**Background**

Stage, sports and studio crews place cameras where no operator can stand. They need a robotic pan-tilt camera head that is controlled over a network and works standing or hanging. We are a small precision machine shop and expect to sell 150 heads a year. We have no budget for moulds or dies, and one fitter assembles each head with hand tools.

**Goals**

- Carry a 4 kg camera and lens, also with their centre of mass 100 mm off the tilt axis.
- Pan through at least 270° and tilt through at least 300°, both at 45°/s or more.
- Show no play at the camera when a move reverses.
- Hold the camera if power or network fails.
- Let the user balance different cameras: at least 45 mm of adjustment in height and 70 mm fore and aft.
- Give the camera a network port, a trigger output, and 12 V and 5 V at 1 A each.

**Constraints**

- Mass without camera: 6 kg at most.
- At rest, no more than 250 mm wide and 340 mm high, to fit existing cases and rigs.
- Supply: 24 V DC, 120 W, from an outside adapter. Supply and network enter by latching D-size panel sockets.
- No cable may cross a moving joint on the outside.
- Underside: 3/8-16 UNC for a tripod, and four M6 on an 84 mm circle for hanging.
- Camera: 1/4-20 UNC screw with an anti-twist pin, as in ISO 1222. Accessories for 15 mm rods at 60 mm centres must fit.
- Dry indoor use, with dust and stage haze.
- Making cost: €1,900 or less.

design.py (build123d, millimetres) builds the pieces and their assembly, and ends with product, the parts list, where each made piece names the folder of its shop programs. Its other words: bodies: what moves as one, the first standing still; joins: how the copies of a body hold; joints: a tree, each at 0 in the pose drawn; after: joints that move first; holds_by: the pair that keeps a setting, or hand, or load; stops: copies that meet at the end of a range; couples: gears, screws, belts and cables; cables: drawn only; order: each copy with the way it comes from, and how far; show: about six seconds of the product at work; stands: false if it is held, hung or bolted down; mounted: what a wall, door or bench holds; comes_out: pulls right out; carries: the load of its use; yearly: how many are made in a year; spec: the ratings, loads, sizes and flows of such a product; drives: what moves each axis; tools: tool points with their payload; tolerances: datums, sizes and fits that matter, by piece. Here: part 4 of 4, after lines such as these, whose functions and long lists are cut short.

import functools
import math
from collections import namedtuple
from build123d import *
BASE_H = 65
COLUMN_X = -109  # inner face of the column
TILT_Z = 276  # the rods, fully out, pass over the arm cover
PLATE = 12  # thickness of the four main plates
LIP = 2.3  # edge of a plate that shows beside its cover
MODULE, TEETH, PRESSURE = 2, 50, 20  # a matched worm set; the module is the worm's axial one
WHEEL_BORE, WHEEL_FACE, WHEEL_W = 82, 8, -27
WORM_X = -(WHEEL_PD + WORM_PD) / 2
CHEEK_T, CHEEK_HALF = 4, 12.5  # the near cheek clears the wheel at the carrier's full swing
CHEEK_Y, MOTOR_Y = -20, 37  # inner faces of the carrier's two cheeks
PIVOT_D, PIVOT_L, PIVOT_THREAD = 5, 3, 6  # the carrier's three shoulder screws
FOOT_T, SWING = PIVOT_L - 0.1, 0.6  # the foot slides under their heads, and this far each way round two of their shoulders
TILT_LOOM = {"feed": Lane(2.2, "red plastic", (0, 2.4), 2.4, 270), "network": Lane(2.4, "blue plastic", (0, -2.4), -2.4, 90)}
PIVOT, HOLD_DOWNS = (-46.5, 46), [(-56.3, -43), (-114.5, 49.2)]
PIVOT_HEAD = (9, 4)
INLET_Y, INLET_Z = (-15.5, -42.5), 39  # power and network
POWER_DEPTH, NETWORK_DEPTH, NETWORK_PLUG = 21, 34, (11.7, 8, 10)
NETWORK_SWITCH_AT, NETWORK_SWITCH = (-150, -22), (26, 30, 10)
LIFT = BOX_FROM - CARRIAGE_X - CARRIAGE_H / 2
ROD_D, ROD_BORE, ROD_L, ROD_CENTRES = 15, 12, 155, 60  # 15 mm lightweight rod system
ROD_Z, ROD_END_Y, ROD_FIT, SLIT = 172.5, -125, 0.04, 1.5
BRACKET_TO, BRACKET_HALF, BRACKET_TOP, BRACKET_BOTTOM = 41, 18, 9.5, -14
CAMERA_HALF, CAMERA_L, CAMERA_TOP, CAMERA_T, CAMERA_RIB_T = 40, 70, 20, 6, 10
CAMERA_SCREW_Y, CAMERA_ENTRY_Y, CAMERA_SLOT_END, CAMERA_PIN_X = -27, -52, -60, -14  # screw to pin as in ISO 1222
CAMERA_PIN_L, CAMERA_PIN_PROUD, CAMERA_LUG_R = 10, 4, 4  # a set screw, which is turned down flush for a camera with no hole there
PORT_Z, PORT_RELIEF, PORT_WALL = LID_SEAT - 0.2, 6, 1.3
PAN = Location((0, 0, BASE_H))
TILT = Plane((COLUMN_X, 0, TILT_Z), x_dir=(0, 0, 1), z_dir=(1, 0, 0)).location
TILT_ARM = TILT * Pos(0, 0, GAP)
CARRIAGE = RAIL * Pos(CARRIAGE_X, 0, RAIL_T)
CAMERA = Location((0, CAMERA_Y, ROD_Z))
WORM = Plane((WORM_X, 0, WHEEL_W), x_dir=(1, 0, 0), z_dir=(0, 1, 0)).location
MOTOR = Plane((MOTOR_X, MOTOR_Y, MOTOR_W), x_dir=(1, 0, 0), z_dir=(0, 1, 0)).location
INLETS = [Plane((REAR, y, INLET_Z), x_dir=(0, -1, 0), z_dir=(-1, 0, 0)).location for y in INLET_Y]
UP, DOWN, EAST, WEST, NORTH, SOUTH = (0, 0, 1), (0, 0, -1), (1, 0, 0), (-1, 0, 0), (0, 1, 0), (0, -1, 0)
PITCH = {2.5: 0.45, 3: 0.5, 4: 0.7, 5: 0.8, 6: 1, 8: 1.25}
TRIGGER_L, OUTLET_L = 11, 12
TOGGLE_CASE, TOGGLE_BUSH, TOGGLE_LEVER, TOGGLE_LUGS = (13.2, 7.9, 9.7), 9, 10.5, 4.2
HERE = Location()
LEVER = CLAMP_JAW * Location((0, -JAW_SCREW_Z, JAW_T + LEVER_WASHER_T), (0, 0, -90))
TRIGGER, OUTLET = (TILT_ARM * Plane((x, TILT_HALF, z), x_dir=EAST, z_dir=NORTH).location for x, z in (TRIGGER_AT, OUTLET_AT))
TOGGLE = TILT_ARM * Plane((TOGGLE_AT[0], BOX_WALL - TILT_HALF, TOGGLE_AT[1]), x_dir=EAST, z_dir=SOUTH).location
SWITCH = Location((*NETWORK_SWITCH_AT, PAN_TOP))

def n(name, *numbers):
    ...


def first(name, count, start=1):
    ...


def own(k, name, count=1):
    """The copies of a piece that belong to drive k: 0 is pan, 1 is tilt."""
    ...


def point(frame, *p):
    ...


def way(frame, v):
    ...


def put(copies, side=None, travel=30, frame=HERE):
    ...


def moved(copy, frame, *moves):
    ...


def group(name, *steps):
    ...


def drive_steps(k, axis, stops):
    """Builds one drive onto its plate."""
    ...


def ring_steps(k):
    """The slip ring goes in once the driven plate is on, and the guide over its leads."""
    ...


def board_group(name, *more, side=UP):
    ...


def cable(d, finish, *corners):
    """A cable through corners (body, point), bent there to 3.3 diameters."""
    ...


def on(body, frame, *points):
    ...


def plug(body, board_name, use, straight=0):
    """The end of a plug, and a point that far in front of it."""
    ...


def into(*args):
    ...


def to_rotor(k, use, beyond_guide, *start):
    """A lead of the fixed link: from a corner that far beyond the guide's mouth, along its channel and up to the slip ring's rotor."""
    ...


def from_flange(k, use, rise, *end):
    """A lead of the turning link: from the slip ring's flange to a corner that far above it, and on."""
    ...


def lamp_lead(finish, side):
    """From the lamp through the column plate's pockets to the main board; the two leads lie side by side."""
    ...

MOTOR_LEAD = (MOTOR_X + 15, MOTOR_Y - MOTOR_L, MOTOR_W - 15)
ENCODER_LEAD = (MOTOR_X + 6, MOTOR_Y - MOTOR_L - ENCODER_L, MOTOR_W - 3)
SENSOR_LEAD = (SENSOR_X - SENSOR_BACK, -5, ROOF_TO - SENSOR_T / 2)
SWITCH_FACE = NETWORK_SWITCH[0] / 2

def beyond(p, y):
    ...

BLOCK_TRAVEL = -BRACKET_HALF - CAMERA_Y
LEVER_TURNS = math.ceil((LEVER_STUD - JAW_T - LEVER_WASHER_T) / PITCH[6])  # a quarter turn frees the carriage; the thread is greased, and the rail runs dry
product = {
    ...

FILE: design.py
    "joints": [
        {"name": "pan", "type": "hinge", "on": "base", "moves": "pan body", "at": [0, 0, BASE_H], "axis": UP, "range": [-150, 150]},
        # All of the drive's range is free: with the carriage down and the rods fully out, the rods pass the arm cover by 6.
        # A lens or accessory that reaches more than 182 from the axis meets the cover; the user sets the controller's limits for it.
        {"name": "tilt", "type": "hinge", "on": "pan body", "moves": "tilt arm", "at": [COLUMN_X, 0, TILT_Z], "axis": EAST, "range": [-170, 170]},
        *({"name": f"{axis} {name}", "type": "hinge", "on": body, "moves": f"{axis} {name}", "at": list((frame * place).position), "axis": way(frame, NORTH)}
          for axis, body, frame in (("pan", "base", PAN), ("tilt", "pan body", TILT)) for name, place in (("worm", WORM), ("rotor", MOTOR))),
        {"name": "height", "type": "slide", "on": "tilt arm", "moves": "carriage", "at": list(CARRIAGE.position), "axis": UP, "range": [0, LIFT],
         "after": {"lock": 90}, "holds_by": ["Clamp jaw-1", "Rail-1"]},
        {"name": "lock", "type": "screw", "on": "carriage", "moves": "lever", "at": list(LEVER.position), "axis": SOUTH, "pitch": PITCH[6], "range": [0, 360 * LEVER_TURNS], "comes_out": True},
        # The rods slide once the bracket's two clamp screws are eased with a key; these screws are not listed as joints
        {"name": "balance", "type": "slide", "on": "carriage", "moves": "platform", "at": [ROD_CENTRES / 2, 0, ROD_Z], "axis": NORTH,
         "range": [BRACKET_HALF - ROD_END_Y - ROD_L, BLOCK_TRAVEL], "comes_out": True, "holds_by": ["Bracket-1", "Rod-1"]},
        # The camera screw is captive and free in its slot until it is turned into the camera, which then holds it; its turning is not listed
        {"name": "screw place", "type": "slide", "on": "platform", "moves": "camera screw", "at": list(point(CAMERA, 0, CAMERA_SCREW_Y, CAMERA_TOP)), "axis": SOUTH,
         "range": [0, CAMERA_SCREW_Y - CAMERA_SLOT_END], "holds_by": "hand"},
        {"name": "pin", "type": "screw", "on": "platform", "moves": "camera pin", "at": list(point(CAMERA, CAMERA_PIN_X, CAMERA_SCREW_Y, CAMERA_TOP)), "axis": DOWN,
         "pitch": PITCH[4], "range": [0, 360 * math.ceil((CAMERA_PIN_PROUD + CAMERA_RIB_T) / PITCH[4])], "comes_out": True}],
    "stops": [
        {"joint": "height", "at": 0, "between": ["Carriage-1", "Rail stop screw-1"]}, {"joint": "height", "at": LIFT, "between": ["Carriage-1", "Box lid-1"]},
        {"joint": "balance", "at": BLOCK_TRAVEL, "between": ["Camera plate-1", "Bracket-1"]}],
    "couples": [c for k, axis in enumerate(("pan", "tilt")) for c in (
        {"follows": f"{axis} worm", "drive": axis, "ratio": TEETH, "between": own(k, "Worm") + own(k, "Worm wheel")},
        {"follows": f"{axis} rotor", "drive": f"{axis} worm", "between": own(k, "Motor pulley") + own(k, "Worm pulley"), "belt": own(k, "Belt")[0]})],
    # At 900 rpm the motor gives 0.21 N m; through 100:1 at an efficiency of 0.45 (greased mesh) that is the peak, and two thirds of it the rating. It starts with twice that torque.
    # The worm should hold at rest, which is to be tested under vibration; there is no brake yet, and the tilt drive needs one.
    "drives": [{"joint": axis, "by": own(k, "Motor") + own(k, "Motor shaft"), "rated": 6.3, "peak": 9.4, "speed": 54} for k, axis in enumerate(("pan", "tilt"))],
    "tools": [{"on": "Camera plate-1", "at": list(point(CAMERA, 0, CAMERA_SCREW_Y, CAMERA_TOP)), "payload_kg": 4}],
    # Rails: 24 V 5 A from the outside adapter, by the power inlet and the inlet board (5 A fuse, reverse-polarity transistor, surge clamp) to the main board, and on by "feed" to the port board.
    #   Both motors at their peak take 52 W, the camera's outlets 28 W and the logic 1.5 W: 3.4 A in all. Three pins and three slip ring circuits carry each pole of the supply, two circuits each of the feed.
    #   3.3 V 0.5 A from the main board's converter, for controller, encoders, home switches and lamp. 12 V 1.5 A (outlet) and 5 V 1.5 A (USB-C) from the port board's converters.
    # Pan and tilt motors (1.2 A rms a phase, 1.7 A peak): drivers U4 and U5, by the "motor" cables. Encoders and home switches: the controller's timer and pulled-up inputs, by their own cables.
    # Network: inlet, switch module, then the main board (which also feeds the module 24 V) and the camera's socket. Trigger: controller, "feed", opto-couplers, jack.
    # The toggle switch enables both camera converters. There are no brakes, fans or stop button: when the link drops, the supply sags or an encoder lags its motor's steps,
    #   the controller ramps both axes down and holds them.
    # No cable twists: each ends on its side of a slip ring. Each is drawn as one round sheath, whatever its cores
    "cables": [
        cable(3.4, "red plastic", *on("base", INLETS[0], (3.5, 0, -POWER_DEPTH)), *on("base", HERE, (-102, -20, INLET_Z), (-99, -30, 16.5)), *into("base", "Inlet board", "in", 12.5)),
        to_rotor(0, "supply", 6, *plug("base", "Inlet board", "out", 9.8)),
        to_rotor(0, "network", 8, *on("base", INLETS[1], *[(0, 0, -NETWORK_DEPTH - NETWORK_PLUG[2] - k) for k in (0, 6)]), *on("base", HERE, (-74, -42, 13))),
        to_rotor(0, "motor", 7, *on("base", PAN, *beyond(MOTOR_LEAD, -27))),
        to_rotor(0, "encoder", 10, *on("base", PAN, *beyond(ENCODER_LEAD, -26))),
        to_rotor(0, "home", 5, *on("base", PAN, SENSOR_LEAD, (-77, *SENSOR_LEAD[1:]), (-77, -23.5, SENSOR_LEAD[2]))),
        from_flange(0, "supply", 10.7, *into("pan body", "Main board", "supply", 4)),
        from_flange(0, "network", 9.8, *on("pan body", HERE, (-12, -27, 88.8), (-30, -21.5, 88.8), (-116, -21.5, 88.8)), *on("pan body", SWITCH, (SWITCH_FACE + 8, 1, 6), (SWITCH_FACE, 1, 6))),
        from_flange(0, "motor", 9, *into("pan body", "Main board", "pan motor", 4)),
        from_flange(0, "encoder", 8, *into("pan body", "Main board", "pan encoder", 4)),
        from_flange(0, "home", 7, *into("pan body", "Main board", "pan home", 4)),
        cable(3.2, "blue plastic", *plug("pan body", "Main board", "network", 8), *on("pan body", SWITCH, (SWITCH_FACE + 8, -6, 5), (SWITCH_FACE, -6, 5))),
        cable(3.2, "black plastic", *on("pan body", TILT, *beyond(MOTOR_LEAD, -15)), *on("pan body", HERE, (-152, 15, 120), (-136, 7, 83)), *plug("pan body", "Main board", "tilt motor")),
        cable(2.6, "grey plastic", *on("pan body", TILT, *beyond(ENCODER_LEAD, -23)), *on("pan body", HERE, (-138, 22, 124), (-130, -5.5, 102), (-128, -5.5, 83)),
              *plug("pan body", "Main board", "tilt encoder")),
        cable(2, "yellow plastic", *on("pan body", TILT, SENSOR_LEAD, (-70, *SENSOR_LEAD[1:])), *on("pan body", HERE, (-159, 21, 195), (-154, 21, 120), (-140, 17.3, 83)),
              *plug("pan body", "Main board", "tilt home")),
        lamp_lead("red plastic", -0.8), lamp_lead("black plastic", 0.8),
        to_rotor(1, "feed", 8, *plug("pan body", "Main board", "feed", 40)),
        to_rotor(1, "network", 8, *on("pan body", SWITCH, (-6, 0, NETWORK_SWITCH[2]), (-6, 0, 22)), *on("pan body", HERE, (-162, 27, 112))),
        *(from_flange(1, use, PORT_Z + 1.1 - PLATE, *into("tilt arm", "Port board", use, 2)) for use in TILT_LOOM),
        cable(1.6, "white plastic", *on("tilt arm", TRIGGER, (0, 0, -TRIGGER_L), (0, -2.5, -TRIGGER_L - 13)), *into("tilt arm", "Port board", "trigger", 5.7)),
        cable(1.6, "red plastic", *on("tilt arm", OUTLET, (0, 0, -OUTLET_L), (0, -1.5, -OUTLET_L - 12)), *into("tilt arm", "Port board", "outlet", 5.7)),
        cable(1.4, "white plastic", *on("tilt arm", TOGGLE, *[(0, 0, -TOGGLE_CASE[2] - TOGGLE_LUGS - k) for k in (0, 6)]), *into("tilt arm", "Port board", "switch", 4))],
    # Cables are no steps here. A slip ring goes in with its plugs on; its leads are laid in the guide, and all leads are plugged in before floor, covers and lid close
    "order": [
        put("Base deck-1"), *drive_steps(0, "pan", (1, 2)),
        put(first("Pillar", 6), DOWN, 55), put(first("Plate screw", 6), UP, 35),
        board_group("Inlet board"),
        group("shell", put("Base shell-1"), put(first("Small insert", 4), SOUTH, 10), put(n("Small insert", 7, 8), NORTH, 10), put("@inlet board", NORTH, 12), put(n("Board screw", 1, 2), NORTH, 20)),
        moved("@shell", HERE, (0, 0, LIP - PLATE - 0.1), (3.2, 0, 0), (0, 0, -50)),
        put(n("Cover screw", 1, 2), SOUTH, 12), put(n("Cover screw", 3, 4), NORTH, 12), put("Cover screw-5", EAST, 18),
        put("Inlet frame-1", DOWN, 60), put(first("Frame screw, thread lock", 2), UP, 18), put(["Power inlet-1", "Network inlet-1"], WEST, 50), put(first("Inlet screw", 4), WEST, 18),
        group("column", put("Column plate-1"), put(first("Column dowel", 2), DOWN, 20), put("Status lamp-1", EAST, 12), *drive_steps(1, "tilt", (3,))),
        board_group("Main board"),
        group("pan frame", put("Pan plate-1"), put("Network switch-1", UP, 12), put(n("Switch screw", 5, 6), UP, 20),
              put("@column", UP, 25), put(n("Column screw", 1, 2), DOWN, 30), put(first("Gusset", 2), WEST, 55), put(n("Column screw", 3, 4), DOWN, 30), put(n("Column screw", 5, 6), EAST, 30),
              put("@main board", UP, 20), put(first("Board screw", 4, 3), UP, 18)),
        put("@pan frame", UP, 20), put(first("Flange screw, thread lock", 6), UP, 25), *ring_steps(0),
        group("floor", put("Base floor-1"), put("Tripod insert-1", UP, 15)),
        put("@floor", DOWN, 25), put(first("Floor screw", 6), DOWN, 15), put("Cover screw-6", EAST, 18),
        put("Arm cover-1", EAST, 170), put("Nose screw-1", UP, 25), put(n("Cover screw", 7, 8), NORTH, 22),
        put("Tilt arm-1", EAST, 20), put(first("Flange screw, thread lock", 6, 7), EAST, 35), *ring_steps(1),
        group("column shell", put("Column cover-1"), put(n("Small insert", 5, 6), SOUTH, 10), put(first("Large insert", 2), EAST, 22)),
        put("@column shell", UP, 270), put(first("Cover screw", 3, 9), NORTH, 12), put(first("Cover screw", 3, 12), SOUTH, 12), put(first("Column cover screw", 2), EAST, 55),
        board_group("Port board", "Camera network socket-1", "USB socket-1", side=DOWN), put(["Trigger jack-1", "Power outlet-1"], SOUTH, 18),
        moved("Camera power switch-1", TILT_ARM, (0, 21, 0), (0, 0, 25)), put("Switch nut-1", NORTH, 22),
        moved("@port board", TILT_ARM, (0, -2.3, 0), (0, 0, 25)), put(first("Board screw", 4, 7), EAST, 15), put("Box lid-1", EAST, 10), put(first("Lid screw", 4), EAST, 15),
        put(first("Rail dowel", 2), EAST, 30), put("Rail-1", EAST, 22), put(first("Rail screw, thread lock", 4), EAST, 25), put(first("Rail stop screw", 2), EAST, 10),
        put(n("Cable clip", 1, 2, 3, 6, 7), SOUTH, 15), put(n("Cable clip", 4, 5), UP, 12),
        put(first("Clip screw", 6) + first("Long clip screw", 4), SOUTH, 22), put(first("Clip screw", 4, 7), UP, 18),
        group("bracket", put("Bracket-1"), put(first("Bracket dowel", 2), WEST, 15)),
        group("slide", put("Carriage-1"), put(n("Jaw pin", 1, 2), SOUTH, 15), put("Jaw pin-3", NORTH, 15), put("@bracket", EAST, 12), put(first("Bracket screw", 2), WEST, 25),
              put("Clamp jaw-1", SOUTH, 20), moved("Keeper screw, thread lock-1", CARRIAGE, (0, -27, 0), (0, 0, -20)),
              put("Lever washer-1", SOUTH, 20), put("Clamp lever-1", SOUTH, 30), put(n("Rod clamp screw", 1, 2), DOWN, 25)),
        put("@slide", SOUTH, 125), put("Fixed jaw-1", NORTH, 15), put(first("Jaw screw", 2), NORTH, 20),
        put(first("Rod", 2), SOUTH, 130),
        group("camera seat", put("Camera plate-1"), put("Camera pin-1", UP, 12), moved("Camera screw-1", HERE, (0, CAMERA_ENTRY_Y - CAMERA_SCREW_Y, 0), (0, 0, -15)), put(n("Rod clamp screw", 3, 4), DOWN, 22)),
        put("@camera seat", SOUTH, 90)],
    "show": [
        {"move": {"pan": -70, "tilt": -70}, "seconds": 1.5}, {"move": {"pan": 85, "tilt": 10}, "seconds": 3}, {"move": {"pan": 0, "tilt": 0}, "seconds": 1.8}],
    "carries": [{"on": ["Camera plate-1"], "newtons": 40}],
    "mounted": ["Base floor-1"], "stands": False,
    "tolerances": {"Worm carrier": {
        "general": "ISO 2768-mK",
        "datums": [[WORM_X, MOTOR_Y + CHEEK_T / 2, -PLATE], [WORM_X, CHEEK_Y - CHEEK_T / 2, WHEEL_W], [*PIVOT, -PLATE - FOOT_T / 2]],
        "features": [{"at": [x, y - (PIVOT_HEAD[0] + PIVOT_D) / 4, -PLATE - FOOT_T], "place": 0.05} for x, y in HOLD_DOWNS]}},
    "spec": {"grams": 5100, "size": [227, None, 336], "volts": 24, "watts": 120, "mates": [["Tripod insert-1", "3/8-16"], ["Camera screw-1", "1/4-20"], ["Base floor-1", "PCD 84"]]},
}
